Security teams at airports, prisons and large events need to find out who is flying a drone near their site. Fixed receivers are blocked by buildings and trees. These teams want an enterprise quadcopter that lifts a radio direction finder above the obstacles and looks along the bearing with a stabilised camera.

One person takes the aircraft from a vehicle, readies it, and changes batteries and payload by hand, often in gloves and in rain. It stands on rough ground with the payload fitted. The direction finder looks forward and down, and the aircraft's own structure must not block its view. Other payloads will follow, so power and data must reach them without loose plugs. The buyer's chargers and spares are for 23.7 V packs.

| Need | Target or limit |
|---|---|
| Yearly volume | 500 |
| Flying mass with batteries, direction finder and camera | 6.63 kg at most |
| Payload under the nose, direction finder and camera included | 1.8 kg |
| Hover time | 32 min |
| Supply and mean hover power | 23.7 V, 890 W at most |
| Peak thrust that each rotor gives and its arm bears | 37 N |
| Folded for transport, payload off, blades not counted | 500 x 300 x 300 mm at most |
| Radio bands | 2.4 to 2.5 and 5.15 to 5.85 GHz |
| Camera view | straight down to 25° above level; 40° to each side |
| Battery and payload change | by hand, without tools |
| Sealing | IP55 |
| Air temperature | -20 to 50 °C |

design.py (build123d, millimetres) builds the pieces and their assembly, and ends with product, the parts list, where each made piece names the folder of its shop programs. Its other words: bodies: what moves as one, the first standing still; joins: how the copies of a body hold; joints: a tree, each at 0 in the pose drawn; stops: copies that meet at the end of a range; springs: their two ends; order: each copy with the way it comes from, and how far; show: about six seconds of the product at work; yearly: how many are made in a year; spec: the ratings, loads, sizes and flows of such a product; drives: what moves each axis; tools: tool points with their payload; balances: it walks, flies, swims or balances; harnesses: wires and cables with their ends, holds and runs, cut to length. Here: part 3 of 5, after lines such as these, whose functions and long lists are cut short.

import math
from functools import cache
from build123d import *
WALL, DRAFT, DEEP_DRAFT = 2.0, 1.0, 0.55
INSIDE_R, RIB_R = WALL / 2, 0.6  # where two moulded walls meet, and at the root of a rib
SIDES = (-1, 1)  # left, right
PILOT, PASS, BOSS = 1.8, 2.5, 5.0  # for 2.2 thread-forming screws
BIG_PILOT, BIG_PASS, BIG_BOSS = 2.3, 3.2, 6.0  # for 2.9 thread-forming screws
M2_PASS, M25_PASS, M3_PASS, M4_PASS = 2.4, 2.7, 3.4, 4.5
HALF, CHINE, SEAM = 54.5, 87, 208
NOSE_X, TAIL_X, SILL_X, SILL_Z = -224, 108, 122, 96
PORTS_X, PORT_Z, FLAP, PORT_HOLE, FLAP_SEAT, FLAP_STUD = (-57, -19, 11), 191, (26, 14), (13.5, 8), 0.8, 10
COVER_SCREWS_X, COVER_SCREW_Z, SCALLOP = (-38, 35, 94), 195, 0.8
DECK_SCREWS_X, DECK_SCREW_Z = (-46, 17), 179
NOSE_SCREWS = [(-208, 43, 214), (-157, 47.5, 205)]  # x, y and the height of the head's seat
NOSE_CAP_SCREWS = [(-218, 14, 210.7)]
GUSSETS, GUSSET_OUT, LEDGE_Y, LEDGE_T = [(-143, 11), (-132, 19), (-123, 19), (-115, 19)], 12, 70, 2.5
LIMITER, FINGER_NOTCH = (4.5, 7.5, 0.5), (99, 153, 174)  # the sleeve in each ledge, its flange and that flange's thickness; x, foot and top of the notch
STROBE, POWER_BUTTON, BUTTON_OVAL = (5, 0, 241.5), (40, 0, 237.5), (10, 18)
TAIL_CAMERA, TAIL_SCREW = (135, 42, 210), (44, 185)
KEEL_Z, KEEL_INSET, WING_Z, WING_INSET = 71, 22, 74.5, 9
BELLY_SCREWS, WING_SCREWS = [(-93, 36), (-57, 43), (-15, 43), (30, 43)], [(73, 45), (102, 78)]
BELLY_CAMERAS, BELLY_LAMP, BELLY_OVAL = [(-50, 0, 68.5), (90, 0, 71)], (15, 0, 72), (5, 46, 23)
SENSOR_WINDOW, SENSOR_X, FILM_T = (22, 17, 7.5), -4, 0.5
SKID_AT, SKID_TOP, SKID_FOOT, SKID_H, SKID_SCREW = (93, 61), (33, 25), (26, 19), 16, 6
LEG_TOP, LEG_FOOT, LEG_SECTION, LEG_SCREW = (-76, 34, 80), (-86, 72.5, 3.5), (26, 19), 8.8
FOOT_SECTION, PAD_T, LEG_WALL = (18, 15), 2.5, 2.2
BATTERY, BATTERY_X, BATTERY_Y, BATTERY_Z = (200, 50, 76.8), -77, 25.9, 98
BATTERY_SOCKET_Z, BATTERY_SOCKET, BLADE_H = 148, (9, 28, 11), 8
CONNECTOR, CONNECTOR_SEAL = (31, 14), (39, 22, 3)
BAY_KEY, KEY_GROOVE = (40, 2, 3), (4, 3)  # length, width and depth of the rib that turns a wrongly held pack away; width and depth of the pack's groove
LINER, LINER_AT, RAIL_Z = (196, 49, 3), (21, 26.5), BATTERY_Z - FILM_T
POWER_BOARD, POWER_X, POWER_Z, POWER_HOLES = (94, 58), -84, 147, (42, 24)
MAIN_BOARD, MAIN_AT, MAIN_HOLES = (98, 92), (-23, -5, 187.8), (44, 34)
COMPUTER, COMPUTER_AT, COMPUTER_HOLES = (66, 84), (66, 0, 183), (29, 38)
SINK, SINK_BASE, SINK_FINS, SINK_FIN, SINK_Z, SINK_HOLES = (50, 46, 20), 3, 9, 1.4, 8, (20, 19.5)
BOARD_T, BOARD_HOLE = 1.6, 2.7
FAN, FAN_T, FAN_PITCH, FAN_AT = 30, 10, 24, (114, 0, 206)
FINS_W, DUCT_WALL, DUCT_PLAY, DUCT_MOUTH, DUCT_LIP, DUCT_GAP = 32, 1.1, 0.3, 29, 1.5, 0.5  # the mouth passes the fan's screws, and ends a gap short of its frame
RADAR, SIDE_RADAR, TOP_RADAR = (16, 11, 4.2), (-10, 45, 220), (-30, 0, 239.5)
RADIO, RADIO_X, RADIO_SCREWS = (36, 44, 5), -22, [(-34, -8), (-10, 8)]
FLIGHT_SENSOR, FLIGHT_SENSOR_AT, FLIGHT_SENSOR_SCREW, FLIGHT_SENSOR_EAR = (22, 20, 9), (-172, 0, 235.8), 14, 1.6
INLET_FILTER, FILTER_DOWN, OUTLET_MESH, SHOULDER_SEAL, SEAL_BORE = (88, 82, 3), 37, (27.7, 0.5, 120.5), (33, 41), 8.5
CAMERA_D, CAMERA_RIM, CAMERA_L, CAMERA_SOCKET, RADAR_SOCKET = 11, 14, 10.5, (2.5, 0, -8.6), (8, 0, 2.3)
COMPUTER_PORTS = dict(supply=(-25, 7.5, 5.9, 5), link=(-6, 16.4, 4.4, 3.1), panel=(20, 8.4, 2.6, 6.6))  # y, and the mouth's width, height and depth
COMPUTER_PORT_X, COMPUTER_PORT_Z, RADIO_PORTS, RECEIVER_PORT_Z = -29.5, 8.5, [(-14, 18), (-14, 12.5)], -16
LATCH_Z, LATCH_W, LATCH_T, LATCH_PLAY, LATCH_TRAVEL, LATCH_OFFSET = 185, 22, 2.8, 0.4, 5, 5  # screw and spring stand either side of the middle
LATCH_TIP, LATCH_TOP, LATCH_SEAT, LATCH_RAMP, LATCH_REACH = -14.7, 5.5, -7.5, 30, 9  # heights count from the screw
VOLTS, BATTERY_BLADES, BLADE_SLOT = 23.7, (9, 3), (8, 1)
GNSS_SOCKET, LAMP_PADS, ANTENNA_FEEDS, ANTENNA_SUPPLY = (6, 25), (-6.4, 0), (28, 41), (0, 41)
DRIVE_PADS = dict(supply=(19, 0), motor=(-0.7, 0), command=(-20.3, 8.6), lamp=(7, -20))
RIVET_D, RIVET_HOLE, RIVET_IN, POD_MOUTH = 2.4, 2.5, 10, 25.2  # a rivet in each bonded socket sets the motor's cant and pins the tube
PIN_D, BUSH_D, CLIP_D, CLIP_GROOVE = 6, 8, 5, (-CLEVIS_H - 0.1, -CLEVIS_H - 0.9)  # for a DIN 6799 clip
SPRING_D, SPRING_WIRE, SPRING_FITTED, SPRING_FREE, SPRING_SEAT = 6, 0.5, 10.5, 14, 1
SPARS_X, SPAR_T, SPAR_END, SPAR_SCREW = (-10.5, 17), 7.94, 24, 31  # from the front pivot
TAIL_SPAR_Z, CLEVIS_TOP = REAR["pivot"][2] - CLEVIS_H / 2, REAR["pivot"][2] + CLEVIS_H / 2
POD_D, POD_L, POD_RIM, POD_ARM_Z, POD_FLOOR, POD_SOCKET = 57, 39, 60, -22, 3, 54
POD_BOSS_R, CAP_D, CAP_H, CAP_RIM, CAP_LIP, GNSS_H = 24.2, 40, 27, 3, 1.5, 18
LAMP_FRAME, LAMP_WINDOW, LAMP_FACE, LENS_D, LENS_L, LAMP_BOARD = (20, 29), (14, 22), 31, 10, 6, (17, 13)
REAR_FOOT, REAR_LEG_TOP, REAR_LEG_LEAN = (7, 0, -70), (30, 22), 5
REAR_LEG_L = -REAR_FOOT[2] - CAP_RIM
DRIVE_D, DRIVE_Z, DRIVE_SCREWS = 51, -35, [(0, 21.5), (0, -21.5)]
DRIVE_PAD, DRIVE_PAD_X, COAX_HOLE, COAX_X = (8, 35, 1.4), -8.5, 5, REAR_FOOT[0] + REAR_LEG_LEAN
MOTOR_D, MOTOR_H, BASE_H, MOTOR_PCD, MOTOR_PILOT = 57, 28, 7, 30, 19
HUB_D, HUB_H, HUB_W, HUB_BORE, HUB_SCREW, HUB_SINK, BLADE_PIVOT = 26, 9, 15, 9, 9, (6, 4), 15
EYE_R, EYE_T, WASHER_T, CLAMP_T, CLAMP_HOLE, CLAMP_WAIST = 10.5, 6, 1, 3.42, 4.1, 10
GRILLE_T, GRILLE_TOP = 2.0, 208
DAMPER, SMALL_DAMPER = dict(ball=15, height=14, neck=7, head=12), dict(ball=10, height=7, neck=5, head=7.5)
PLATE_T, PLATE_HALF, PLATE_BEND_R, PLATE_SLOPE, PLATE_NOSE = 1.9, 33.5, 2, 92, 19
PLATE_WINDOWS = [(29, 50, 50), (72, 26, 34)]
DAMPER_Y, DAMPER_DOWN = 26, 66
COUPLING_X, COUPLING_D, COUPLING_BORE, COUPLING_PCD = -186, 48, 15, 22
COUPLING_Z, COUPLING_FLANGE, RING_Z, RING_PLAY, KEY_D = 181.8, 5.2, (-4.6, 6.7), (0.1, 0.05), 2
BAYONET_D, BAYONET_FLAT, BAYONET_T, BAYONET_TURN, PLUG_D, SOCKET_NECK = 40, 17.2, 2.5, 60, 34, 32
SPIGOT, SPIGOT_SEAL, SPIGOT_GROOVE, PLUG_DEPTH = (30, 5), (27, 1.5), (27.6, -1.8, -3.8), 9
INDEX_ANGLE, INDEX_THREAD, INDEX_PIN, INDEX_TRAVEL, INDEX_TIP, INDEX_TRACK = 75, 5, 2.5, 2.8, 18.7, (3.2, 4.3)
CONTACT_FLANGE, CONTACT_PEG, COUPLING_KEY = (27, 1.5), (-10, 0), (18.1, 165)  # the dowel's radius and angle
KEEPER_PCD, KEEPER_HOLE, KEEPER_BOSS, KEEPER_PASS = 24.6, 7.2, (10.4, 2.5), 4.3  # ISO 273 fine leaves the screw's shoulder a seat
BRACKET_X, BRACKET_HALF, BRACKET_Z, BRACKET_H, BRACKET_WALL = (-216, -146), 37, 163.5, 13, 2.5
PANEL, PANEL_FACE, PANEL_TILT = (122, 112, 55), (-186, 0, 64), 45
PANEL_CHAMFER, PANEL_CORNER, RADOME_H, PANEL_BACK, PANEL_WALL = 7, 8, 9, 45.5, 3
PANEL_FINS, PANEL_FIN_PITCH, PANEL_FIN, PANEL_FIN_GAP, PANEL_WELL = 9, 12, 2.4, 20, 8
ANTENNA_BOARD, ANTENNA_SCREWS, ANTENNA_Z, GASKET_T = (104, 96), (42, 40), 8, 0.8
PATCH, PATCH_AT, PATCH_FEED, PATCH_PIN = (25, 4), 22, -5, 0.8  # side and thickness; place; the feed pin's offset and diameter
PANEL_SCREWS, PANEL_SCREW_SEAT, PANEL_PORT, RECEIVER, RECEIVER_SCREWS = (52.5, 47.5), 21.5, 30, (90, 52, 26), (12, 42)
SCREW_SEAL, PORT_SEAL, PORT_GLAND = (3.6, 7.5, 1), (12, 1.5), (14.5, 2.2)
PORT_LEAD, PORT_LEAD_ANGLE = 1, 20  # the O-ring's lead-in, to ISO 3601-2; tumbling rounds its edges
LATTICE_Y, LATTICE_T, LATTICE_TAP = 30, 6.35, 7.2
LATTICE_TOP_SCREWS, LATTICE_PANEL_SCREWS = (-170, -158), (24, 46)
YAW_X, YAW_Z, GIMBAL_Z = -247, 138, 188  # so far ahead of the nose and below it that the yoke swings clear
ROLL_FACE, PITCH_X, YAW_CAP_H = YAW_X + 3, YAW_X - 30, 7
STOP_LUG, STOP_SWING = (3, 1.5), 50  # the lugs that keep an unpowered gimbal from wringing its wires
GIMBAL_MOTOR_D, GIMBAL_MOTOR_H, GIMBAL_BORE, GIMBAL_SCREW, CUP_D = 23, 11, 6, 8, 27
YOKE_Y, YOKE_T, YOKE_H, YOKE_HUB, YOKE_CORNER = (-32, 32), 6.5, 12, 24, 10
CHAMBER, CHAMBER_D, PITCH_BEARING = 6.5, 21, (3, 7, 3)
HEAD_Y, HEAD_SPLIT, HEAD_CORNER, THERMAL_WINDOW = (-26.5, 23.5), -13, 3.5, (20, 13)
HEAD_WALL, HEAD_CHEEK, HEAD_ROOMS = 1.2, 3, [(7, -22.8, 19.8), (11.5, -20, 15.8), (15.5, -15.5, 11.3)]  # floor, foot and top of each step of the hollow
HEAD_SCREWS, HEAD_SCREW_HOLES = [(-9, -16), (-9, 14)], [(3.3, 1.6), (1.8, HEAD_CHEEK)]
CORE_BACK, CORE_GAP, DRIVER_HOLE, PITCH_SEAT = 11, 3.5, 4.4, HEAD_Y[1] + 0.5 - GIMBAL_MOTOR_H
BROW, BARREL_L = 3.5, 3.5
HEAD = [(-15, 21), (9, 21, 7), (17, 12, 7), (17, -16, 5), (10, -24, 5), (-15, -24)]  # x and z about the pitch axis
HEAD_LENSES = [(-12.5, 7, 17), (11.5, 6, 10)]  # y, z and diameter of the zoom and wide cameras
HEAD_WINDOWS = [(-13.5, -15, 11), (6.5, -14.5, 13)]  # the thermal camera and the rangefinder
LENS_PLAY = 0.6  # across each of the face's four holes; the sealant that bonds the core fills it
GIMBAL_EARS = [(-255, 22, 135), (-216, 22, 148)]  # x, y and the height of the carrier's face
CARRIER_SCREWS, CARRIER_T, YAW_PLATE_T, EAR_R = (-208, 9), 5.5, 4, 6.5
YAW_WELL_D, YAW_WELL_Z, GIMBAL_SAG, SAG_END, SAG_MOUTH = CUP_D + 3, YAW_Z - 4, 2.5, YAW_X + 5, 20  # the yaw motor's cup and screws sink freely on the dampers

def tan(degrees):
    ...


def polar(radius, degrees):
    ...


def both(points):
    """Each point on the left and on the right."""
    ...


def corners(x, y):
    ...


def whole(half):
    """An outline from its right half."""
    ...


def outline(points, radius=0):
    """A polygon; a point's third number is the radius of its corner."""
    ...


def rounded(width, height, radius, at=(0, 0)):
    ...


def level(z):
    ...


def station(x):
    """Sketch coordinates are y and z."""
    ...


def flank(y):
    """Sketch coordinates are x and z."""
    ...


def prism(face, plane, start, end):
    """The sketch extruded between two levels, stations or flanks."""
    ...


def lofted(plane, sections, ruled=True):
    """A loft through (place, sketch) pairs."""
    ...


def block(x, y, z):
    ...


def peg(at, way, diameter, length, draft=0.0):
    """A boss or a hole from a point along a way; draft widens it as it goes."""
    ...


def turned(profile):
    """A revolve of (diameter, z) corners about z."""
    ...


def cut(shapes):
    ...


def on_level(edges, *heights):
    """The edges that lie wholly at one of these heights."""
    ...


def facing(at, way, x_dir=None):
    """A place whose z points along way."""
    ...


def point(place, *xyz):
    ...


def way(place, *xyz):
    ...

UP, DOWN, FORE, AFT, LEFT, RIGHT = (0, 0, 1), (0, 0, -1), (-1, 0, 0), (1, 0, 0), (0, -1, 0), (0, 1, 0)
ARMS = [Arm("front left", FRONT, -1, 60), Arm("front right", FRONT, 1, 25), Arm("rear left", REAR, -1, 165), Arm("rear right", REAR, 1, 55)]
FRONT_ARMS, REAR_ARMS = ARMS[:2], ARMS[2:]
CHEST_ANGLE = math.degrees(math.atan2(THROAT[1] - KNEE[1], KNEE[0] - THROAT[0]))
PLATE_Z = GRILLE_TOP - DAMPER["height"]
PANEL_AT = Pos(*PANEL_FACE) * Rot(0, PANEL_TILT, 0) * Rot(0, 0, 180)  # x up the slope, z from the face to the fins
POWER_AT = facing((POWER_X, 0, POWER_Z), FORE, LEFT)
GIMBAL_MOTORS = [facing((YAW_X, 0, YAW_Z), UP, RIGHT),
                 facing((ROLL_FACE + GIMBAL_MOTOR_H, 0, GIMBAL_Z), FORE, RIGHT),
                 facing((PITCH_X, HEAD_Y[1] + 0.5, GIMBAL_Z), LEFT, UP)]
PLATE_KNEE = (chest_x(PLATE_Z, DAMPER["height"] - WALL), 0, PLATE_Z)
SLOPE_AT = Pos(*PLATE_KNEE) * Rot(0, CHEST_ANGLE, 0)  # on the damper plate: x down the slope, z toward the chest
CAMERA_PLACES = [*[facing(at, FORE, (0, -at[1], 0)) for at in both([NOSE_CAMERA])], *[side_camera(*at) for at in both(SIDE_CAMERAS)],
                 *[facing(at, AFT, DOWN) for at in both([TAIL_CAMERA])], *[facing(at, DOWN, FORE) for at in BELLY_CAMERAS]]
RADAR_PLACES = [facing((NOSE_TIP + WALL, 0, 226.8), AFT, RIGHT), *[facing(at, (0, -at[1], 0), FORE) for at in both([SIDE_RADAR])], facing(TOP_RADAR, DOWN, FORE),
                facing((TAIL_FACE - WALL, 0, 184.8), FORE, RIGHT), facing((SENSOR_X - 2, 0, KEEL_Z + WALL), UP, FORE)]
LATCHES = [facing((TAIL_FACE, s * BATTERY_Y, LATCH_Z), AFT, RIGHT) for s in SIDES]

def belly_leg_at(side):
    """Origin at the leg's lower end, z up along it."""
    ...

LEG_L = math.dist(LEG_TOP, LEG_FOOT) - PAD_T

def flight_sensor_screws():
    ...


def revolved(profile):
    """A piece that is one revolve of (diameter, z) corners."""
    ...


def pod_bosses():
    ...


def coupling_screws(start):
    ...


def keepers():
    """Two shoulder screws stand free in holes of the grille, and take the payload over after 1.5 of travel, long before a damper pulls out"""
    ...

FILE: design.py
def make_damper_plate():
    """The origin is where the upper faces of the level and the sloping part would meet."""
    slope, centre = Rot(0, CHEST_ANGLE, 0), COUPLING_X - PLATE_KNEE[0]
    end, under = (tuple((slope * Pos(PLATE_SLOPE, 0, z)).position)[::2] for z in (0, -PLATE_T))
    side = [(centre - PLATE_NOSE, 0), (0, 0, PLATE_BEND_R + PLATE_T), end, under, (-PLATE_T * tan(CHEST_ANGLE / 2), -PLATE_T, PLATE_BEND_R), (centre - PLATE_NOSE, -PLATE_T)]
    with BuildPart() as plate:
        add(prism(outline(side), flank, -PLATE_HALF, PLATE_HALF))
        fillet([e for e in plate.edges() if abs(e.length - PLATE_T) < 0.01 and e.geom_type == GeomType.LINE], 6)
        cut([peg((centre, s * DAMPER_Y, 0), DOWN, DAMPER["neck"], PLATE_T) for s in SIDES])
        cut([peg((centre, 0, 0), DOWN, COUPLING_BORE, PLATE_T), *[peg((centre + x, y, 0), DOWN, M3_PASS, PLATE_T) for x, y in coupling_screws(60)]])
        cut([peg((centre + x, y, 0), DOWN, KEEPER_PASS, PLATE_T) for x, y in keepers()])
        cut([slope * peg((DAMPER_DOWN, s * DAMPER_Y, 1), DOWN, DAMPER["neck"], 4) for s in SIDES])
        cut([slope * prism(rounded(long, wide, 5, (x, 0)), level, 1, -3) for x, long, wide in PLATE_WINDOWS])
    return plate.part


def bayonet(turn=0, play=0.0):
    """Three lugs: a disc with three flats."""
    with BuildSketch() as plan:
        Circle(BAYONET_D / 2 + 2 * play)
        RegularPolygon(BAYONET_FLAT + 2 * play, 3, major_radius=False, rotation=COUPLING_KEY[1] + turn, mode=Mode.INTERSECT)
        fillet(plan.vertices(), 3.3)
    return plan.face()


def index_track():
    """The notch in the socket's flange in which the nose of the index plunger runs; its ends stop the ring."""
    wide, past = INDEX_TRACK
    arc = Edge.make_three_point_arc(*[polar(BAYONET_D / 2, INDEX_ANGLE + angle) for angle in (-past, BAYONET_TURN / 2, BAYONET_TURN + past)])
    with BuildSketch() as track:
        SlotArc(arc, wide)
    return track.face()


def index_place(turn=0):
    """On the coupling's axis, with z outward along the index plunger."""
    return facing((0, 0, COUPLING_FLANGE / 2), (*polar(1, INDEX_ANGLE + turn), 0), UP)


def make_coupling_socket(milled=True):
    """It hangs under the damper plate, and the lock ring rides on its flange"""
    top, (d, long), (root, upper, lower) = PLATE_Z - PLATE_T - COUPLING_Z, SPIGOT, SPIGOT_GROOVE
    d -= 0.1
    with BuildPart() as socket:
        add(turned([(COUPLING_BORE, -long), (d - 1, -long), (d, 0.5 - long), (d, lower), (root, lower), (root, upper), (d, upper), (d, 0),
                    (BAYONET_D, 0), (BAYONET_D, COUPLING_FLANGE), (SOCKET_NECK, COUPLING_FLANGE), (SOCKET_NECK, top), (COUPLING_BORE, top)]))
        if milled:
            cut([peg((0, 0, 0), UP, COUPLING_D, COUPLING_FLANGE) - prism(bayonet(), level, 0, top), prism(index_track(), level, 0, top)])
            cut([peg((x, y, top), DOWN, d, 2.5 * d + 0.5) for spots, d in ((coupling_screws(60), 3), (keepers(), 4)) for x, y in spots])
            cut([index_place(turn) * peg((0, 0, INDEX_TIP), DOWN, INDEX_PIN + 0.1, INDEX_TRAVEL + 0.2) for turn in (0, BAYONET_TURN)])
            cut([peg((*polar(*COUPLING_KEY), 0), UP, KEY_D, COUPLING_FLANGE), peg((*CONTACT_PEG, -long), UP, KEY_D + 0.1, KEY_D)])
    return socket.part


def make_coupling_plug(milled=True):
    """The payload's half of the bayonet: centred by the socket's spigot, clocked by a dowel"""
    foot, bore = BRACKET_Z + BRACKET_WALL - COUPLING_Z, SPIGOT[0]
    with BuildPart() as plug:
        add(turned([(COUPLING_BORE, foot), (PLUG_D, foot), (PLUG_D, -BAYONET_T), (BAYONET_D, -BAYONET_T), (BAYONET_D, 0),
                    (bore + 1.2, 0), (bore, -1.2), (bore, -PLUG_DEPTH), (COUPLING_BORE, -PLUG_DEPTH)]))
        if milled:
            cut(peg((0, 0, 0), DOWN, COUPLING_D, BAYONET_T) - prism(bayonet(), level, 0, foot))
            cut([peg((x, y, foot), UP, 3, -foot - PLUG_DEPTH) for x, y in coupling_screws(0)])
            cut([peg((*polar(*COUPLING_KEY), 0), DOWN, KEY_D + 0.1, BAYONET_T), peg((*CONTACT_PEG, -PLUG_DEPTH), DOWN, KEY_D + 0.1, KEY_D)])
    return plug.part


def make_lock_ring(milled=True):
    """A knurled bayonet ring: a sixth of a turn brings its three lips under the plug's lugs. The index plunger is its lever and its lock."""
    (low, high), (across, along) = RING_Z, RING_PLAY
    bore, mouth, lip = BAYONET_D + 2 * across, 2 * (BAYONET_FLAT + across), -BAYONET_T - along
    with BuildPart() as lock:
        add(turned([(SOCKET_NECK + 0.4, COUPLING_FLANGE), (bore, COUPLING_FLANGE), (bore, lip), (mouth, lip), (mouth, low), (COUPLING_D - 1, low), (COUPLING_D, low + 0.5),
                    (COUPLING_D, high - 0.5), (COUPLING_D - 1, high), (SOCKET_NECK + 0.4, high)]))
        if milled:
            cut([prism(bayonet(BAYONET_TURN, across), level, low, lip), index_place() * peg((0, 0, 0), UP, INDEX_THREAD, COUPLING_D)])
    return lock.part


def make_index_body():
    """It stands out on the right of the lock ring"""
    seat, bore = COUPLING_D / 2, INDEX_PIN + 0.06
    return revolved([(bore, INDEX_TIP), (INDEX_THREAD, INDEX_TIP), (INDEX_THREAD, seat), (6.5, seat), (6.5, seat + 12), (bore, seat + 12)])


def make_index_pin():
    tip, knob = INDEX_TIP - INDEX_TRAVEL, COUPLING_D / 2 + 12
    return revolved([(0, tip), (INDEX_PIN - 0.6, tip), (INDEX_PIN, tip + 0.3), (INDEX_PIN, knob), (7, knob), (7, knob + 5), (11, knob + 8), (11, knob + 11, 1.5), (0, knob + 11)])


def make_contact_block(pins):
    """Half of the payload's connector; the origin is its seat, and it faces +z. Spring pins stand out of one half onto the pads of the other."""
    flange, thick = CONTACT_FLANGE
    with BuildPart() as half:
        add([turned([(0, -5), (COUPLING_BORE - 0.1, -5), (COUPLING_BORE - 0.1, 0), (flange, 0), (flange, thick), (0, thick)]), peg((*CONTACT_PEG, 0), DOWN, KEY_D, 1.5)])
        if pins:
            with BuildSketch(level(thick)), GridLocations(2.54, 2.54, 4, 4):
                Circle(0.5)
            extrude(amount=PLUG_DEPTH - SPIGOT[1] - 2 * thick)
    return half.part


def bracket_tray(start=BRACKET_X[0] + BRACKET_WALL):
    """The plan of the tray's hollow, which runs out to the rear."""
    return outline(whole([(x - COUPLING_X, BRACKET_HALF - BRACKET_WALL) for x in (start, BRACKET_X[1] + 10)]), 5)


def bracket_holes():
    return coupling_screws(0) + [(x - COUPLING_X, y) for x, y in lattice_top_screws() + both([CARRIER_SCREWS])]


def make_nose_bracket():
    """An open tray; its origin lies under the coupling."""
    with BuildPart() as bracket:
        add(prism(outline(whole([(x - COUPLING_X, BRACKET_HALF) for x in BRACKET_X]), 1), level, 0, BRACKET_H))
        cut([prism(bracket_tray(), level, BRACKET_WALL, BRACKET_H), prism(bracket_tray(BRACKET_X[1] - 7), level, 0, BRACKET_H)])
        with BuildSketch():
            Circle(COUPLING_BORE / 2)
            with Locations(*bracket_holes()):
                Circle(M3_PASS / 2)
        extrude(amount=BRACKET_WALL, mode=Mode.SUBTRACT)
    return bracket.part


def lattice_top_screws():
    return both([(x, LATTICE_Y) for x in LATTICE_TOP_SCREWS])


def lattice_taps():
    """Mouth and direction of the lattice's tapped holes; its x and y are the aircraft's x and z."""
    holes = [((x, BRACKET_Z, LATTICE_T / 2), LEFT) for x in LATTICE_TOP_SCREWS]
    return holes + [((*point(PANEL_AT, x, 0, PANEL_BACK)[::2], LATTICE_T / 2), (*way(PANEL_AT, *UP)[::2], 0)) for x in LATTICE_PANEL_SCREWS]


def make_panel_lattice():
    def spot(up, back):
        return point(PANEL_AT, up, 0, PANEL_BACK + back)[::2]
    edge = [(*spot(17, 0), 0.5), (*spot(53, 0), 0.5), (*spot(53, 21), 5), (-175, BRACKET_Z, 0.5), (-153, BRACKET_Z, 0.5), (-138, 144, 2), (*spot(17, 38), 2)]
    windows = [[(20, 11), (32, 11), (32, 22), (20, 22)], [(34.5, 11), (49, 11), (49, 22), (34.5, 22)],
               [(20, 24.5), (32, 24.5), (32, 42), (25, 41), (20, 36)], [(34.5, 24.5), (44, 24.5), (42, 42), (34.5, 42)]]
    with BuildPart() as lattice:
        add(prism(outline(edge), level, 0, LATTICE_T))
        cut([prism(outline([spot(*p) for p in window], 2.2), level, 0, LATTICE_T) for window in windows])
        cut([peg(at, along, 3, LATTICE_TAP) for at, along in lattice_taps()])
    return lattice.part


def panel_outline(less=0.0):
    return rounded(PANEL[0] - 2 * less, PANEL[1] - 2 * less, max(PANEL_CORNER - less, 3))


def make_radome():
    skin = lofted(level, [(0, panel_outline(PANEL_CHAMFER)), (PANEL_CHAMFER, panel_outline(0.1)), (RADOME_H, panel_outline())])
    within = lofted(level, [(1, panel_outline(PANEL_CHAMFER + 0.5)), (PANEL_CHAMFER + 0.2, panel_outline(1.5)), (RADOME_H + 2, panel_outline(1.5))])
    with BuildPart() as radome:
        add(skin)
        cut(lofted(level, [(WALL, panel_outline(PANEL_CHAMFER + 0.9)), (PANEL_CHAMFER + 0.4, panel_outline(2.6)), (RADOME_H, panel_outline(2.5))]))
        fillet(on_level(radome.edges(Select.LAST), WALL, PANEL_CHAMFER + 0.4), INSIDE_R)
        for spots, top, boss, pilot in ((PANEL_SCREWS, RADOME_H + GASKET_T, BIG_BOSS, BIG_PILOT), (ANTENNA_SCREWS, ANTENNA_Z, BOSS, PILOT)):
            for x, y in corners(*spots):
                add(peg((x, y, top), DOWN, boss, top - WALL + 0.2, DRAFT) & within)
                cut(peg((x, y, top), DOWN, pilot, top - WALL - 0.5, -DEEP_DRAFT))
    return radome.part


def make_panel_gasket():
    """Squeezed by a fifth when the radome's bosses seat"""
    with BuildPart() as gasket:
        add(prism(panel_outline(0.1), level, -0.1, GASKET_T + 0.1))
        cut(prism(panel_outline(PANEL_WALL + 0.1), level, -1, 2))
    return gasket.part


def housing_holes():
    return both([(x, LATTICE_Y) for x in LATTICE_PANEL_SCREWS]) + corners(*RECEIVER_SCREWS)


def make_panel_housing():
    """The receiver's heat leaves through the fins on its back"""
    rim, floor = RADOME_H + GASKET_T, PANEL_BACK - PANEL_WALL
    x, y, land = PANEL[0] / 2 - PANEL_WALL, PANEL[1] / 2 - PANEL_WALL, 19
    with BuildPart() as housing:
        add(prism(panel_outline(), level, rim, PANEL_BACK))
        cut(prism(outline(whole([(-x, y - land), (land - x, y), (x - land, y), (x, y - land)]), 8), level, rim, floor))
        with BuildSketch(level(PANEL_BACK)):
            with GridLocations(0, PANEL_FIN_PITCH, 1, PANEL_FINS):
                Rectangle(PANEL[0], PANEL_FIN)
            with Locations((PANEL_PORT, 0)):
                Rectangle(PANEL_FIN_GAP, 3 * PANEL_FIN_PITCH, mode=Mode.SUBTRACT)
            add(panel_outline(), mode=Mode.INTERSECT)
        extrude(amount=PANEL[2] - PANEL_BACK)
        cut([peg((PANEL_PORT, 0, floor), UP, *hole) for hole in (PORT_GLAND, (PORT_SEAL[0] + 0.5, PANEL_WALL))])  # for the USB-C socket and its O-ring
        cut(peg((PANEL_PORT, 0, floor + PORT_LEAD), DOWN, PORT_GLAND[0], PORT_LEAD, PORT_LEAD_ANGLE))
        for x, y in corners(*PANEL_SCREWS):
            cut([peg((x, y, rim), UP, BIG_PASS, PANEL_SCREW_SEAT - rim), peg((x, y, PANEL_SCREW_SEAT), UP, PANEL_WELL, 40)])
        cut([peg((x, y, floor), UP, M3_PASS, PANEL_WALL) for x, y in housing_holes()])
    return housing.part


# ================================================================ nose gimbal
def gimbal_screws():
    return [(s * GIMBAL_SCREW, 0) for s in SIDES]


def motor_cup(chamber):
    """The outside of a gimbal motor's housing, about the motor's base; the wiring chamber lies behind its floor."""
    return turned([(0, -WALL - chamber), (CUP_D, -WALL - chamber, 0.8), (CUP_D, GIMBAL_MOTOR_H - 0.5), (0, GIMBAL_MOTOR_H - 0.5)])


def motor_cup_hollow(place, chamber):
    holes = [peg((0, 0, 0), UP, GIMBAL_MOTOR_D + 0.8, GIMBAL_MOTOR_H), prism(rounded(GIMBAL_BORE + 1, 19, 3), level, 0, -WALL)]
    holes += [peg((x, y, 0), DOWN, M2_PASS, WALL) for x, y in gimbal_screws()]
    if chamber:
        holes.append(peg((0, 0, -WALL), DOWN, CHAMBER_D, chamber))
    return [place * hole for hole in holes]


def rotor_seat_holes(place, depth):
    """The wire way and the two sunk screws over a gimbal motor's rotor."""
    holes = [peg((0, 0, 0), UP, GIMBAL_BORE, WALL + 1)]
    for x, y in gimbal_screws():
        holes += [peg((x, y, 0), UP, M2_PASS, WALL), peg((x, y, WALL), UP, 4.4, depth)]
    return [place * Pos(0, 0, GIMBAL_MOTOR_H) * hole for hole in holes]


def stop_lug(place):
    """It hangs from the piece on the rotor into a notch of the cup's rim."""
    wide, deep = STOP_LUG
    return place * (Pos(0, 0, GIMBAL_MOTOR_H - 0.5 - deep) * ring(GIMBAL_MOTOR_D + 0.8, CUP_D, deep + 1) & block((-wide / 2, wide / 2), (-CUP_D, 0), (0, 20)))


def stop_notch(place):
    wide, deep = STOP_LUG
    half = STOP_SWING + math.degrees(wide / GIMBAL_MOTOR_D)
    fan = outline([(0, 0), *[polar(CUP_D / 2 + 4, angle - 90) for angle in (-half, 0, half)]])
    return place * (prism(fan, level, GIMBAL_MOTOR_H - deep - 1, GIMBAL_MOTOR_H) & peg((0, 0, 0), UP, CUP_D + 1, GIMBAL_MOTOR_H))


def gimbal_spider(lift, thickness):
    """A cranked plate with four thinner ears for the dampers' necks."""
    (x0, y, z0), (x1, _, z1) = GIMBAL_EARS
    top = [(x0 - 9, z0 + lift), (x0 + 16, z0 + lift), (x1 - 8, z1 + lift), (x1 + 9, z1 + lift)]
    ears = [(x0 - EAR_R, y + EAR_R, 6), (x0 + EAR_R, y + EAR_R, 6), (x0 + 11, y, 3), (x1 - 11, y, 3), (x1 - EAR_R, y + EAR_R, 6), (x1 + EAR_R, y + EAR_R, 6)]
    middle = [(x0 - EAR_R, y - EAR_R), (x0 + 2, y - EAR_R), (x0 + 8, y), (x1 - 8, y), (x1 - 2, y - EAR_R), (x1 + EAR_R, y - EAR_R)]
    with BuildPart() as spider:
        for plan, deep in ((ears, WALL), (middle, thickness)):
            add(prism(outline(top + [(x + 0.3 * deep, z - deep) for x, z in top[::-1]]), flank, -40, 40) & prism(outline(whole(plan)), level, 120, 180))
        cut([peg((x, y, 120), UP, SMALL_DAMPER["neck"], 60) for x, y, _ in both(GIMBAL_EARS)])
    return spider.part


def make_gimbal_carrier():
    x, _, z = GIMBAL_EARS[1]
    with BuildPart() as carrier:
        add(gimbal_spider(0, CARRIER_T) - block((x - 6, x + 9), (-2.5, 2.5), (120, 160)))
        neck = [(x, z - WALL), (x + 12, z - WALL, 6), (x + 17, BRACKET_Z), (x + 2, BRACKET_Z), (x + 2, z + 3, 2), (x - 4, z), (x - 4, z - 1)]
        add(prism(outline(neck), flank, -13.5, 13.5))
        cut([peg((x, y, BRACKET_Z), DOWN, 4, 7) for x, y in both([CARRIER_SCREWS])])  # for M3 heat-set inserts
        cut([prism(rounded(36, 9, 4, (YAW_X + 11, 0)), level, 120, 160), peg((YAW_X, 0, YAW_WELL_Z), UP, YAW_WELL_D, 10), peg((x - 12, 0, z - 2.5), (1, 0, 0.12), 6, 34)])
        floor = YAW_WELL_Z - GIMBAL_SAG
        cut([peg((YAW_X, 0, floor), UP, YAW_WELL_D, GIMBAL_SAG).split(station(SAG_END), Keep.BOTTOM),
             block((YAW_X - YAW_WELL_D, YAW_X), (-SAG_MOUTH / 2, SAG_MOUTH / 2), (floor, YAW_Z))])
        cut(block((x - 6, x + 2), (-2.5, 2.5), (z - 1, z + 4)))  # the cable's way is open above until it enters the neck
    return carrier.part


def make_yaw_housing():
    with BuildPart() as housing:
        add(gimbal_spider(SMALL_DAMPER["height"] + WALL, YAW_PLATE_T))
        cut(prism(rounded(20, 32, 2, (GIMBAL_EARS[1][0] + 8.5, 0)), level, 120, 180))  # clears the carrier's neck
        cut(peg((YAW_X, 0, YAW_Z + GIMBAL_MOTOR_H - 0.5), UP, CUP_D + 3, 10))
        add(GIMBAL_MOTORS[0] * motor_cup(0))
        cut([*motor_cup_hollow(GIMBAL_MOTORS[0], 0), stop_notch(GIMBAL_MOTORS[0])])
    return housing.part


def make_yaw_arm():
    """It stands on the yaw motor and cups the roll motor; the wires rise inside it"""
    foot, back = YAW_Z + GIMBAL_MOTOR_H, ROLL_FACE + GIMBAL_MOTOR_H + WALL + CHAMBER
    side = [(YAW_X, foot + 1), (YAW_X + 13, foot + 1), (back - 0.5, foot + 10, 6), (back - 0.5, GIMBAL_Z - 8), (back - 13, GIMBAL_Z - 8), (back - 13, foot + 15, 5), (YAW_X, foot + YAW_CAP_H - 0.5)]
    channel = [(YAW_X - 3, foot + WALL), (YAW_X + 11, foot + WALL), (back - 1.8, foot + 11, 5), (back - 1.8, GIMBAL_Z - 7), (back - CHAMBER - 1, GIMBAL_Z - 7),
               (back - CHAMBER - 2, foot + 15, 5), (YAW_X + 1.5, foot + YAW_CAP_H - 1.5), (YAW_X - 3, foot + YAW_CAP_H - 1.5)]
    with BuildPart() as arm:
        add(Pos(YAW_X, 0, foot) * turned([(0, 0), (CUP_D, 0), (CUP_D, YAW_CAP_H - 3, 1.5), (CUP_D - 10, YAW_CAP_H, 3), (0, YAW_CAP_H)]))
        add([prism(outline(side), flank, -5.5, 5.5), GIMBAL_MOTORS[1] * motor_cup(CHAMBER), stop_lug(GIMBAL_MOTORS[0])])
        cut([prism(outline(channel), flank, -3.5, 3.5), *rotor_seat_holes(GIMBAL_MOTORS[0], 10), *motor_cup_hollow(GIMBAL_MOTORS[1], CHAMBER)])
        cut(stop_notch(GIMBAL_MOTORS[1] * Rot(0, 0, 180)))
    return arm.part


def make_gimbal_yoke():
    """The right arm carries the pitch motor, which lies inside the head, and the left arm a bearing."""
    front, left, right = ROLL_FACE - YOKE_T, HEAD_Y[0] - 0.5, HEAD_Y[1] + 0.5
    plan = [(PITCH_X, YOKE_Y[0]), (ROLL_FACE, YOKE_Y[0], YOKE_CORNER), (ROLL_FACE, YOKE_Y[1], YOKE_CORNER), (PITCH_X, YOKE_Y[1]), (PITCH_X, right), (front, right, 1.5), (front, left, 1.5), (PITCH_X, left)]
    channel = [(ROLL_FACE - 1.2, -3), (ROLL_FACE - 1.2, YOKE_Y[1] - 1.2, YOKE_CORNER - 1.2), (PITCH_X, YOKE_Y[1] - 1.2), (PITCH_X, right + WALL), (front + 1.2, right + WALL, 4), (front + 1.2, -3)]
    with BuildPart() as yoke:
        add(prism(outline(plan), level, GIMBAL_Z - YOKE_H / 2, GIMBAL_Z + YOKE_H / 2))
        add(facing((ROLL_FACE, 0, GIMBAL_Z), FORE) * turned([(0, 0), (CUP_D, 0), (CUP_D, YOKE_T, 1.5), (0, YOKE_T)]))
        add(stop_lug(GIMBAL_MOTORS[1] * Rot(0, 0, 180)))
        add([peg((PITCH_X, left, GIMBAL_Z), LEFT, YOKE_HUB, left - YOKE_Y[0]), peg((PITCH_X, right, GIMBAL_Z), RIGHT, YOKE_HUB, WALL + CHAMBER)])
        cut([prism(outline(channel), level, GIMBAL_Z - 3.5, GIMBAL_Z + 3.5), *motor_cup_hollow(GIMBAL_MOTORS[2], CHAMBER)])
        cut(rotor_seat_holes(GIMBAL_MOTORS[1] * Rot(0, 0, 90), 10))
        cut(peg((PITCH_X, left, GIMBAL_Z), LEFT, PITCH_BEARING[1] + 0.3, PITCH_BEARING[2]))  # the bearing is bedded in epoxy, in line with the motor
        cut(peg((PITCH_X, left, GIMBAL_Z), LEFT, PITCH_BEARING[1] - 1.6, PITCH_BEARING[2] + 0.6))
    return yoke.part


def make_motor_cap():
    rim, spigot = CHAMBER_D + 2, CHAMBER_D - 0.2
    return revolved([(0, 1.2), (rim - 1.4, 1.2), (rim, 0.6), (rim, 0), (spigot, 0), (spigot, -1), (spigot - 2, -1), (spigot - 2, 0), (0, 0)])


def head_front():
    """The head's outline in y and z."""
    high, low = HEAD[0][1], HEAD[-1][1]
    return rounded(HEAD_Y[1] - HEAD_Y[0], high - low, HEAD_CORNER, (sum(HEAD_Y) / 2, (high + low) / 2))


def head_skin():
    return prism(outline(HEAD), flank, *HEAD_Y) & prism(head_front(), station, -30, 30)


def head_pockets():
    """Outline and floor of each step of the camera's bay and of the pitch motor's."""
    bays = [(HEAD_Y[0] + HEAD_CHEEK, PITCH_SEAT - WALL), (PITCH_SEAT, HEAD_Y[1] - HEAD_WALL)]
    return [(rounded(right - left, high - low, 3.3, ((left + right) / 2, (low + high) / 2)), floor) for left, right in bays for floor, low, high in HEAD_ROOMS]


def make_head_shell():
    """The heat sink of the camera, which is screwed to its left cheek, and of the pitch motor, whose rotor is screwed to its bulkhead."""
    with BuildPart() as shell:
        add(head_skin())
        cut([block((-30, HEAD_SPLIT), (-50, 50), (-40, 40)), *[prism(pocket, station, HEAD_SPLIT, floor) for pocket, floor in head_pockets()]])
        cut([peg((0, HEAD_Y[0], 0), RIGHT, PITCH_BEARING[0], HEAD_CHEEK), peg((0, HEAD_Y[1], 0), LEFT, GIMBAL_MOTOR_D + 1, HEAD_Y[1] - PITCH_SEAT)])
        cut([peg((0, PITCH_SEAT, z), LEFT, d, WALL) for z, d in ((-GIMBAL_SCREW, M2_PASS), (0, GIMBAL_BORE), (GIMBAL_SCREW, M2_PASS))])
        cut([peg((0, HEAD_Y[0], s * GIMBAL_SCREW), RIGHT, DRIVER_HOLE, HEAD_CHEEK) for s in SIDES])  # the yoke's hub covers them
        cut([peg((x, HEAD_Y[0], z), RIGHT, *hole) for x, z in HEAD_SCREWS for hole in HEAD_SCREW_HOLES])
    return shell.part


def make_head_face():
    front, top = HEAD[0]
    with BuildPart() as face:
        add(head_skin())
        cut(block((HEAD_SPLIT, 30), (-50, 50), (-40, 40)))
        add(prism(outline([(HEAD_Y[0], top), (HEAD_Y[0], -7), (-1.5, -7, 1), (1.5, -4, 1), (HEAD_Y[1], -4), (HEAD_Y[1], top)], 3.5), station, front, front - BROW))
        for y, z, d in HEAD_LENSES:
            add(facing((front - BROW, y, z), FORE) * turned([(0, 0), (d + 5, 0), (d + 5, BARREL_L - 0.8), (d + 3.4, BARREL_L), (0, BARREL_L)]))
        cut([peg((HEAD_SPLIT, y, z), FORE, d + LENS_PLAY, WALL + BROW + BARREL_L) for y, z, d in HEAD_LENSES + HEAD_WINDOWS])
        cut(prism(rounded(*[v + 0.4 for v in THERMAL_WINDOW], 1, HEAD_WINDOWS[0][:2]), station, front, front + 0.8))
    return face.part


# ================================================================ bare circuit boards and the heat sink
def board(face, holes=()):
    with BuildPart() as bare:
        extrude(face, amount=BOARD_T, dir=UP)
        if holes:
            cut([peg((x, y, 0), UP, BOARD_HOLE, BOARD_T) for x, y in holes])
    return bare.part


def make_power_board():
    blades, pitch = BATTERY_BLADES
    with BuildSketch() as plan:
        RectangleRounded(*POWER_BOARD, 3)
        with Locations(*[(s * BATTERY_Y, BATTERY_SOCKET_Z - POWER_Z) for s in SIDES]), GridLocations(pitch, 0, blades, 1):
            SlotOverall(*BLADE_SLOT, rotation=90, mode=Mode.SUBTRACT)
    return board(plan.face(), corners(*POWER_HOLES))


def make_main_board():
    with BuildSketch() as plan:
        RectangleRounded(*MAIN_BOARD, 3)
        with Locations((COVER_SCREWS_X[0] - MAIN_AT[0], -MAIN_BOARD[1] / 2)):
            RectangleRounded(12, 12, 1.5, mode=Mode.SUBTRACT)
    return board(plan.face(), corners(*MAIN_HOLES))


def make_drive_board():
    with BuildSketch() as plan:
        Circle(DRIVE_D / 2)
        with Locations(*pod_bosses()):
            Circle(3.5, mode=Mode.SUBTRACT)
        with Locations((COAX_X, 0)):
            Circle(COAX_HOLE / 2, mode=Mode.SUBTRACT)
        for pads, count in (("supply", 2), ("motor", 3)):
            with Locations(DRIVE_PADS[pads]), GridLocations(0, 6, 1, count):
                Circle(2.15 / 2, mode=Mode.SUBTRACT)
    return board(plan.face(), DRIVE_SCREWS)


def make_lamp_board():
    return board(rounded(*LAMP_BOARD, 3))


def patch_feeds():
    return [(x + PATCH_FEED, y) for x, y in corners(PATCH_AT, PATCH_AT)]


def make_antenna_board():
    with BuildSketch() as plan:
        RectangleRounded(*ANTENNA_BOARD, 12)
        with Locations(*patch_feeds()):
            Circle(PATCH_PIN / 2 + 0.1, mode=Mode.SUBTRACT)
    return board(plan.face(), corners(*ANTENNA_SCREWS))


def sink_section():
    """y and z round the heat sink's extruded section."""
    pitch = (FINS_W - SINK_FIN) / (SINK_FINS - 1)
    points = [(-SINK[1] / 2, SINK_BASE), (-SINK[1] / 2, 0), (SINK[1] / 2, 0), (SINK[1] / 2, SINK_BASE)]
    for i in range(SINK_FINS):
        y = pitch * ((SINK_FINS - 1) / 2 - i)
        points += [(y + SINK_FIN / 2, SINK_BASE), (y + SINK_FIN / 2, SINK[2]), (y - SINK_FIN / 2, SINK[2]), (y - SINK_FIN / 2, SINK_BASE)]
    return points


def make_heat_sink():
    with BuildPart() as sink:
        add(prism(outline(sink_section()), station, -SINK[0] / 2, SINK[0] / 2))
        cut([peg((x, y, 0), UP, M2_PASS, SINK_BASE) for x, y in corners(*SINK_HOLES)])
    return sink.part


def make_fan_duct():
    """It stands on the heat sink's base and roofs the fins, so that the fan draws its air between them; its floor stops on the base's end"""
    back, end, axis = SINK[0] / 2, FAN_AT[0] - FAN_T - DUCT_GAP - COMPUTER_AT[0], FAN_AT[2] - COMPUTER_AT[2] - SINK_Z

    def passage(wall):
        fins = rounded(FINS_W + 2 * (DUCT_PLAY + wall), SINK[2] + DUCT_PLAY - SINK_BASE + 2 * wall, wall, (0, (SINK[2] + DUCT_PLAY + SINK_BASE) / 2))
        mouth = rounded(DUCT_MOUTH + 2 * wall, DUCT_MOUTH + 2 * wall, wall, (0, axis))
        return lofted(station, [(-back, fins), (back, fins), (end - DUCT_LIP, mouth), (end, mouth)])
    with BuildPart() as duct:
        add(passage(DUCT_WALL))
        cut([passage(0), block((-back, back), (-SINK[1] / 2, SINK[1] / 2), (0, SINK_BASE))])
    return duct.part


# ================================================================ bought units and standard parts
def ring(bore, outside, height):
    return revolved([(bore, 0), (outside, 0), (outside, height), (bore, height)])


def make_o_ring(bore, cord):
    with BuildPart() as seal:
        Torus((bore + cord) / 2, cord / 2)
    return seal.part


def make_screw(d, length, head, high, kind="cap"):
    """The origin lies under the head, or on top of a countersunk one."""
    top = {"cap": [(d, 0), (head, 0), (head, high - 0.3), (head - 0.6, high), (0, high)],
           "pan": [(d, 0), (head, 0), (head, high / 2), (head * 0.66, high), (0, high)],
           "sunk": [(d, -high), (head, 0), (0, 0)]}[kind]
    with BuildPart() as screw:
        add(turned([(0, -length), (d * 0.75, -length), (d, 0.12 * d - length), *top]))
        with BuildSketch(level(top[-1][1])):
            RegularPolygon(0.36 * d, 6, major_radius=False)
        extrude(amount=-0.55 * high, mode=Mode.SUBTRACT)
    return screw.part


def make_tapping_screw(d, length):
    head, high = 1.9 * d, 0.83 * d
    with BuildPart() as screw:
        add(turned([(0, -length), (0.2 * d, -length), (d, 0.8 * d - length), (d, 0), (head, 0), (head, 0.58 * high), (0.66 * head, high), (0, high)]))
        with BuildSketch(level(high)):
            Rectangle(d, 0.25 * d)
            Rectangle(0.25 * d, d)
        extrude(amount=-high / 2, mode=Mode.SUBTRACT)
    return screw.part


def make_shoulder_screw(d, length, thread, thread_length, head, high):
    with BuildPart() as screw:
        add(turned([(0, -thread_length), (thread, -thread_length), (thread, 0), (d, 0), (d, length), (head, length), (head, length + high - 0.4), (head - 0.8, length + high), (0, length + high)]))
        with BuildSketch(level(length + high)):
            RegularPolygon(d / 4, 6, major_radius=False)
        extrude(amount=-high / 2, mode=Mode.SUBTRACT)
    return screw.part


def make_pin_clip():
    with BuildPart() as clip:
        add(ring(5, 11, 0.7))
        cut(prism(outline([(0, -2), (6, -3), (6, 3), (0, 2)]), level, 0, 1))
    return clip.part


def make_hinge_bush():
    return revolved([(PIN_D + 0.03, 1), (12, 1), (12, 0), (BUSH_D, 0), (BUSH_D, -4.5), (BUSH_D - 0.5, -5), (PIN_D + 0.03, -5)])


def make_limiter():
    d, flange, thick = LIMITER
    return revolved([(3.2, thick), (flange, thick), (flange, 0), (d, 0), (d, -LEDGE_T), (3.2, -LEDGE_T)])


def make_blind_rivet():
    """Drawn as set."""
    return revolved([(0, 0.7), (3, 0.7), (4.8, 0.2), (4.8, 0), (RIVET_D, 0), (RIVET_D, -2.7), (3.6, -3), (3.6, -3.8), (RIVET_D, -4.8), (0, -4.8)])


def make_battery():
    """The origin is the middle of its lower front edge."""
    long, wide, high = BATTERY
    with BuildPart() as pack:
        add(prism(rounded(wide, high, 4, (0, high / 2)), station, 0, long))
        add(prism(outline(whole([(0, wide / 2, 2), (long, wide / 2, 8)])), level, 0, high), mode=Mode.INTERSECT)
        cut(block((37, 38), (-wide, wide), (-1, high + 1)) - prism(rounded(wide - 1.2, high - 1.2, 3.4, (0, high / 2)), station, 36, 39))  # seam of the case
        cut([prism(rounded(11, 12, 2, (long - 9, 52)), flank, s * (wide / 2 - 2.5), s * wide) for s in SIDES])  # finger grips
        cut([prism(rounded(30, tall, 4, (0, 62 - tall / 2)), station, long - 13, long - lip) for tall, lip in ((20, 0), (30, 3))])  # a finger hooks in here to pull
        cut(block((0, TAIL_X + 2 - BATTERY_X), (-KEY_GROOVE[0] / 2, KEY_GROOVE[0] / 2), (high - KEY_GROOVE[1], high)))
        cut(prism(rounded(*BATTERY_SOCKET[1:], 1, (0, BATTERY_SOCKET_Z - BATTERY_Z)), station, 0, BATTERY_SOCKET[0]))
    return pack.part

def make_battery_connector():
    """Its bevelled blades find the floating receptacle of the pack, whose opening clears them by 1.5 all round."""
    face, reach, (blades, pitch) = BATTERY_X - POWER_X, BATTERY_SOCKET[0] - 1, BATTERY_BLADES
    with BuildPart() as connector:
        add([prism(rounded(*CONNECTOR, 1.5), level, 0, face), prism(rounded(*CONNECTOR_SEAL[:2], 3), level, WALL, face - CONNECTOR_SEAL[2])])
        blade = lofted(level, [(face + z, rounded(thick, high, 0)) for z, thick, high in ((0, 0.8, BLADE_H), (reach - 1.5, 0.8, BLADE_H), (reach, 0.3, BLADE_H - 2))])
        with GridLocations(pitch, 0, blades, 1):
            add(blade)
    return connector.part


def make_connector_seal():
    """Closed-cell foam that the pack squeezes by a quarter; it also holds the pack against its latch"""
    with BuildPart() as seal:
        add(prism(rounded(*CONNECTOR_SEAL[:2], 3), level, -0.5, CONNECTOR_SEAL[2] + 0.5))
        cut(prism(rounded(*CONNECTOR, 1.5), level, -1, CONNECTOR_SEAL[2] + 1))
    return seal.part


def socket_mouth(at, out, row, pins):
    """The mouth of a JST SH socket."""
    return facing(at, out, row) * block((-(pins + 1.2) / 2, (pins + 1.2) / 2), (-1.45, 1.45), (-2.6, 0))


def coax_mouth(at, out):
    """The seat of a U.FL plug."""
    return facing(at, out, AFT) * block((-1.6, 1.6), (-1.6, 1.6), (-0.8, 0))


def make_obstacle_camera():
    with BuildPart() as camera:
        add(turned([(0, -CAMERA_L), (CAMERA_D, -CAMERA_L), (CAMERA_D, 0), (CAMERA_RIM, 0), (CAMERA_RIM - 1, 1.2), (9.5, 1.2), (9, 0.6), (5, 2.6, 4), (0, 2.6)]))
        cut([block((CAMERA_SOCKET[0], 8), (-8, 8), (-CAMERA_L, CAMERA_SOCKET[2] + 1.8)), socket_mouth(CAMERA_SOCKET, AFT, RIGHT, 4)])
    return camera.part


def make_radar():
    """It looks toward -z, through the plastic that it is bonded to."""
    with BuildPart() as radar:
        add(prism(rounded(*RADAR[:2], 1), level, 0, RADAR[2]))
        cut(socket_mouth(RADAR_SOCKET, AFT, RIGHT, 4))
    return radar.part


def make_flight_sensor():
    """It hangs in the nose, 100 from the packs' currents; the gyros float on dampers inside it."""
    with BuildPart() as sensor:
        add([prism(rounded(*FLIGHT_SENSOR[:2], 2), level, 0, -FLIGHT_SENSOR[2]), prism(rounded(8, 2 * FLIGHT_SENSOR_SCREW + 7, 3), level, 0, -FLIGHT_SENSOR_EAR)])
        cut([socket_mouth((FLIGHT_SENSOR[0] / 2, 0, -5), AFT, RIGHT, 4), *[peg((0, s * FLIGHT_SENSOR_SCREW, 0), DOWN, PASS, 4) for s in SIDES]])
    return sensor.part


def make_radio():
    with BuildPart() as radio:
        add(prism(rounded(*RADIO[:2], 2), level, 0, -RADIO[2]))
        cut([peg((x - RADIO_X, y, 0), DOWN, PASS, RADIO[2]) for x, y in RADIO_SCREWS])
        cut([socket_mouth((-RADIO[0] / 2, 0, -RADIO[2] / 2), FORE, RIGHT, 4), *[coax_mouth((x, y, -RADIO[2]), DOWN) for x, y in both(RADIO_PORTS)]])
    return radio.part


def computer_sockets():
    """Five camera inputs along each side."""
    return both([(x, COMPUTER[1] / 2 - 10, 6) for x in (-20, -10, 0, 10, 20)])


def make_vision_computer():
    """It joins the ten camera pictures and works out the bearings"""
    with BuildPart() as computer:
        add(board(rounded(*COMPUTER, 3), corners(*COMPUTER_HOLES)))
        add(prism(rounded(*SINK[:2], 2), level, BOARD_T, SINK_Z))
        cut([peg((x, y, SINK_Z), DOWN, 2, 6) for x, y in corners(*SINK_HOLES)])
        for x, y, z in computer_sockets():
            add(block((x - 3.5, x + 3.5), (y - 2.2, y + 2.2), (BOARD_T, z)))
            cut(socket_mouth((x, y, z), UP, AFT, 4))
        for y, wide, high, deep in COMPUTER_PORTS.values():
            add(prism(rounded(high + 1.2, wide + 1.2, 0.6, (COMPUTER_PORT_X, y)), level, BOARD_T, COMPUTER_PORT_Z))
            cut(prism(rounded(high, wide, 0, (COMPUTER_PORT_X, y)), level, COMPUTER_PORT_Z - deep, COMPUTER_PORT_Z))
    return computer.part


def make_fan_frame():
    with BuildPart() as frame:
        with BuildSketch():
            RectangleRounded(FAN, FAN, 2.5)
            Circle(FAN / 2 - 1.2, mode=Mode.SUBTRACT)
            with GridLocations(FAN_PITCH, FAN_PITCH, 2, 2):
                Circle(1.6, mode=Mode.SUBTRACT)
        extrude(amount=FAN_T)
        with BuildSketch():
            Circle(8)
            with PolarLocations(11, 3, -90):
                Rectangle(7, 3)
        extrude(amount=1.8)
    return frame.part


def make_fan_rotor():
    with BuildPart() as rotor:
        add(peg((0, 0, 2.2), UP, 16, FAN_T - 2.7))
        with Locations((0, 0, 5.8)), PolarLocations(10.1, 7):
            Box(5.6, 7.5, 0.7, rotation=(45, 0, 0))
    return rotor.part


def make_power_switch():
    with BuildPart() as switch:
        add(prism(rounded(BUTTON_OVAL[0] - 0.1, BUTTON_OVAL[1] - 0.1, 4.85), level, -7, 0))
        add(prism(rounded(BUTTON_OVAL[0] - 2, BUTTON_OVAL[1] - 2, 3.9), level, 0, 0.8))
    return switch.part


def make_gnss_antenna():
    return revolved([(0, 0), (32, 0), (32, 1.6), (27, 1.6), (27, GNSS_H), (0, GNSS_H)])


def make_link_antenna():
    with BuildPart() as antenna:
        add(prism(rounded(6, 40, 1), level, 0, 1.6))
    return antenna.part


def make_patch_antenna():
    """It lies on the board's ground plane, at z = 0, and its pin is soldered on the far side."""
    side, thick = PATCH
    with BuildPart() as patch:
        add([prism(rounded(side, side, 2), level, 0, -thick), peg((PATCH_FEED, 0, 0), UP, PATCH_PIN, BOARD_T + 0.8)])
    return patch.part


def receiver_ports():
    return [((x, y, RECEIVER_PORT_Z), (0, math.copysign(1, y), 0)) for x, y in corners(ANTENNA_FEEDS[0] + 6, RECEIVER[1] / 2)]


def make_receiver():
    """It lies on the housing's floor, at z = 0, and its socket stands in the hole there."""
    with BuildPart() as receiver:
        add([prism(rounded(*RECEIVER[:2], 3), level, 0, -RECEIVER[2]), prism(rounded(2 * RECEIVER_SCREWS[0] + 9, 2 * RECEIVER_SCREWS[1] + 9, 3), level, 0, -7)])
        add(peg((PANEL_PORT, 0, 0), UP, PORT_SEAL[0], PANEL_WALL))
        cut(prism(rounded(2.6, 8.3, 1.2, (PANEL_PORT, 0)), level, PANEL_WALL, -4))  # USB-C mouth
        cut([*[peg((x, y, 0), DOWN, 3, 7) for x, y in corners(*RECEIVER_SCREWS)], *[coax_mouth(*port) for port in receiver_ports()]])
    return receiver.part


def make_camera_core():
    """Only its lenses show."""
    front, left, right = HEAD_SPLIT, HEAD_Y[0] + HEAD_CHEEK, PITCH_SEAT - WALL - CORE_GAP
    with BuildPart() as core:
        for floor, low, high in HEAD_ROOMS:
            add(prism(rounded(right - left, high - low - 1, 3.3, ((left + right) / 2, (low + high) / 2)), station, front, min(floor - 0.5, CORE_BACK)))
        for lenses, reach in ((HEAD_LENSES, BROW + BARREL_L), (HEAD_WINDOWS, 1)):
            add([facing((front, y, z), FORE) * turned([(0, 0), (d, 0), (d, reach), (d - 2, reach), (d - 3, reach - 0.8), (d / 3, reach), (0, reach)]) for y, z, d in lenses])
        cut([peg((x, left, z), RIGHT, 1.6, 3.5) for x, z in HEAD_SCREWS])
    return core.part


def make_thermal_window():
    with BuildPart() as window:
        add(prism(rounded(*THERMAL_WINDOW, 1), level, 0, 1))
    return window.part


def make_gimbal_stator():
    with BuildPart() as stator:
        add(turned([(7.4, 0), (GIMBAL_MOTOR_D, 0), (GIMBAL_MOTOR_D, 3.5), (19, 3.5), (19, 7.2), (7.4, 7.2)]))
        cut([peg((x, y, 0), UP, 2, 3.5) for x, y in gimbal_screws()])
    return stator.part


def make_gimbal_rotor():
    with BuildPart() as rotor:
        add(turned([(GIMBAL_BORE, 0.3), (7.36, 0.3), (7.36, 7.3), (19.4, 7.3), (19.4, 3.8), (GIMBAL_MOTOR_D, 3.8), (GIMBAL_MOTOR_D, GIMBAL_MOTOR_H), (GIMBAL_BORE, GIMBAL_MOTOR_H)]))
        cut([peg((x, y, GIMBAL_MOTOR_H), DOWN, 2, 3.7) for x, y in gimbal_screws()])
    return rotor.part


# ================================================================ the place of each copy
def screw(at, along):
    """A screw whose head bears at that point, driven along that way."""
    return facing(at, -Vector(along))


def on(places, *local):
    return [place * spot for place in places for spot in local]


HINGES, PODS, ROTORS, LOCKS = ([getattr(arm, frame) for arm in ARMS] for frame in ("hinge", "pod", "rotor", "lock"))
BELLY_LEGS = [belly_leg_at(s) for s in SIDES]
LIDS = on(PODS, Pos(0, 0, -POD_L))
REAR_FEET = on(LIDS[2:], Pos(*REAR_FOOT))
PIVOTS = [Rot(0, 0, a) * Pos(BLADE_PIVOT, 0, MOTOR_H + HUB_H) for a in (0, 180)]
BLADES = {arm: on([arm.rotor], *[p * Pos(0, 0, WASHER_T + EYE_T / 2) * Rot(180 * arm.front, 0, 0) for p in PIVOTS]) for arm in ARMS}
LAMPS = [arm.lamp for arm in ARMS] + [facing(STROBE, UP, RIGHT), facing(BELLY_LAMP, DOWN, RIGHT)]
FAN_PLACE = facing(FAN_AT, FORE, LEFT)
SHOULDER_SCREWS = [arm.hinge * Pos(x, -arm.side * SPAR_SCREW, 0) for arm in FRONT_ARMS for x in SPARS_X]
ROTOR_SEATS = [GIMBAL_MOTORS[0], GIMBAL_MOTORS[1] * Rot(0, 0, 90), GIMBAL_MOTORS[2]]
SEALED = {"Lattice screw": [PANEL_AT * screw((x, s * LATTICE_Y, PANEL_BACK - PANEL_WALL), UP) for x in LATTICE_PANEL_SCREWS for s in SIDES],
          "Receiver screw": [PANEL_AT * Pos(x, y, PANEL_BACK) for x, y in corners(*RECEIVER_SCREWS)],
          "Radome screw": [PANEL_AT * Pos(x, y, PANEL_SCREW_SEAT) for x, y in corners(*PANEL_SCREWS)]}
HERE = [Location()]
AT = {
    "Main body": HERE, "Top cover": HERE, "Nose cap": HERE, "Tail cover": HERE, "Belly cover": HERE, "Chest grille": HERE, "Deck": HERE,
    "Left fairing": HERE, "Right fairing": HERE, "Front cover gasket": HERE, "Rear cover gasket": HERE,
    "Inlet filter": [SLOPE_AT * Pos(FILTER_DOWN, 0, DAMPER["height"] + GRILLE_T)], "Outlet mesh": [facing((OUTLET_MESH[2], *FAN_AT[1:]), AFT)],
    "Grille bung": [Pos(COUPLING_X, 0, GRILLE_TOP)],
    "Flight sensor": [Pos(*FLIGHT_SENSOR_AT)], "Sensor screw": [screw((x, y, z - FLIGHT_SENSOR_EAR), UP) for x, y, z in flight_sensor_screws()],
    "Port flap": [facing((x, FLAP_SEAT - HALF, PORT_Z), LEFT, AFT) for x in PORTS_X],
    "Skid": [Pos(x, y, WING_Z) for x, y in both([SKID_AT])],
    "Left belly leg": BELLY_LEGS[:1], "Right belly leg": BELLY_LEGS[1:],
    "Foot pad": BELLY_LEGS + REAR_FEET,
    "Link antenna": [leg * Pos(x, FOOT_SECTION[1] / 2 - LEG_WALL, LEG_WALL) * Rot(90 - math.degrees(math.atan2((top[1] - FOOT_SECTION[1]) / 2, length - LEG_WALL)), 0, 0) * Pos(0, 26, 0)
                     for legs, x, top, length in ((BELLY_LEGS, 0, LEG_SECTION, LEG_L + 4), (REAR_FEET, 1, REAR_LEG_TOP, REAR_LEG_L)) for leg in legs],
    "Battery": [Pos(BATTERY_X, s * BATTERY_Y, BATTERY_Z) for s in SIDES],
    "Bay liner": [Pos(x, y, RAIL_Z) for x, y in both([LINER_AT])], "Sensor window": [Pos(SENSOR_X, 0, BELLY_LAMP[2] - FILM_T)],
    "Battery connector": [facing((POWER_X, s * BATTERY_Y, BATTERY_SOCKET_Z), AFT, RIGHT) for s in SIDES],
    "Battery latch": LATCHES, "Latch screw": on(LATCHES, Pos(LATCH_OFFSET, 0, 0)), "Latch spring": on(LATCHES, facing((-LATCH_OFFSET, LATCH_SEAT, SPRING_D / 2 + 0.2), RIGHT)),
    "Connector seal": [facing((BATTERY_X, s * BATTERY_Y, BATTERY_SOCKET_Z), FORE, RIGHT) for s in SIDES],
    "Threaded insert": on(LATCHES, Pos(LATCH_OFFSET, 0, 0)) + [Pos(x, y, BRACKET_Z) for x, y in both([CARRIER_SCREWS])],
    "Power board": [POWER_AT], "Main board": [Pos(*MAIN_AT)], "Vision computer": [Pos(*COMPUTER_AT)], "Heat sink": [Pos(*COMPUTER_AT) * Pos(0, 0, SINK_Z)],
    "Fan duct": [Pos(*COMPUTER_AT) * Pos(0, 0, SINK_Z)],
    "Fan frame": [FAN_PLACE], "Fan rotor": [FAN_PLACE], "Radio": [Pos(RADIO_X, 0, TAIL_SPAR_Z)], "Power switch": [Pos(*POWER_BUTTON)],
    "Obstacle camera": CAMERA_PLACES, "Radar": RADAR_PLACES,
    **{name: [screw((x, s * (HALF - SCALLOP), z), (0, -s, 0)) for x in xs for s in SIDES]
       for name, xs, z in (("Deck screw", DECK_SCREWS_X, DECK_SCREW_Z), ("Cover screw", COVER_SCREWS_X, COVER_SCREW_Z))},
    "Nose screw": [screw(at, UP) for at in both(NOSE_SCREWS)], "Nose cap screw": [screw(at, UP) for at in both(NOSE_CAP_SCREWS)],
    "Tail screw": [screw((TAIL_X + WALL, s * TAIL_SCREW[0], TAIL_SCREW[1]), FORE) for s in SIDES],
    "Belly screw": [screw((x, y, CHINE - WALL), UP) for x, y in both(BELLY_SCREWS)],
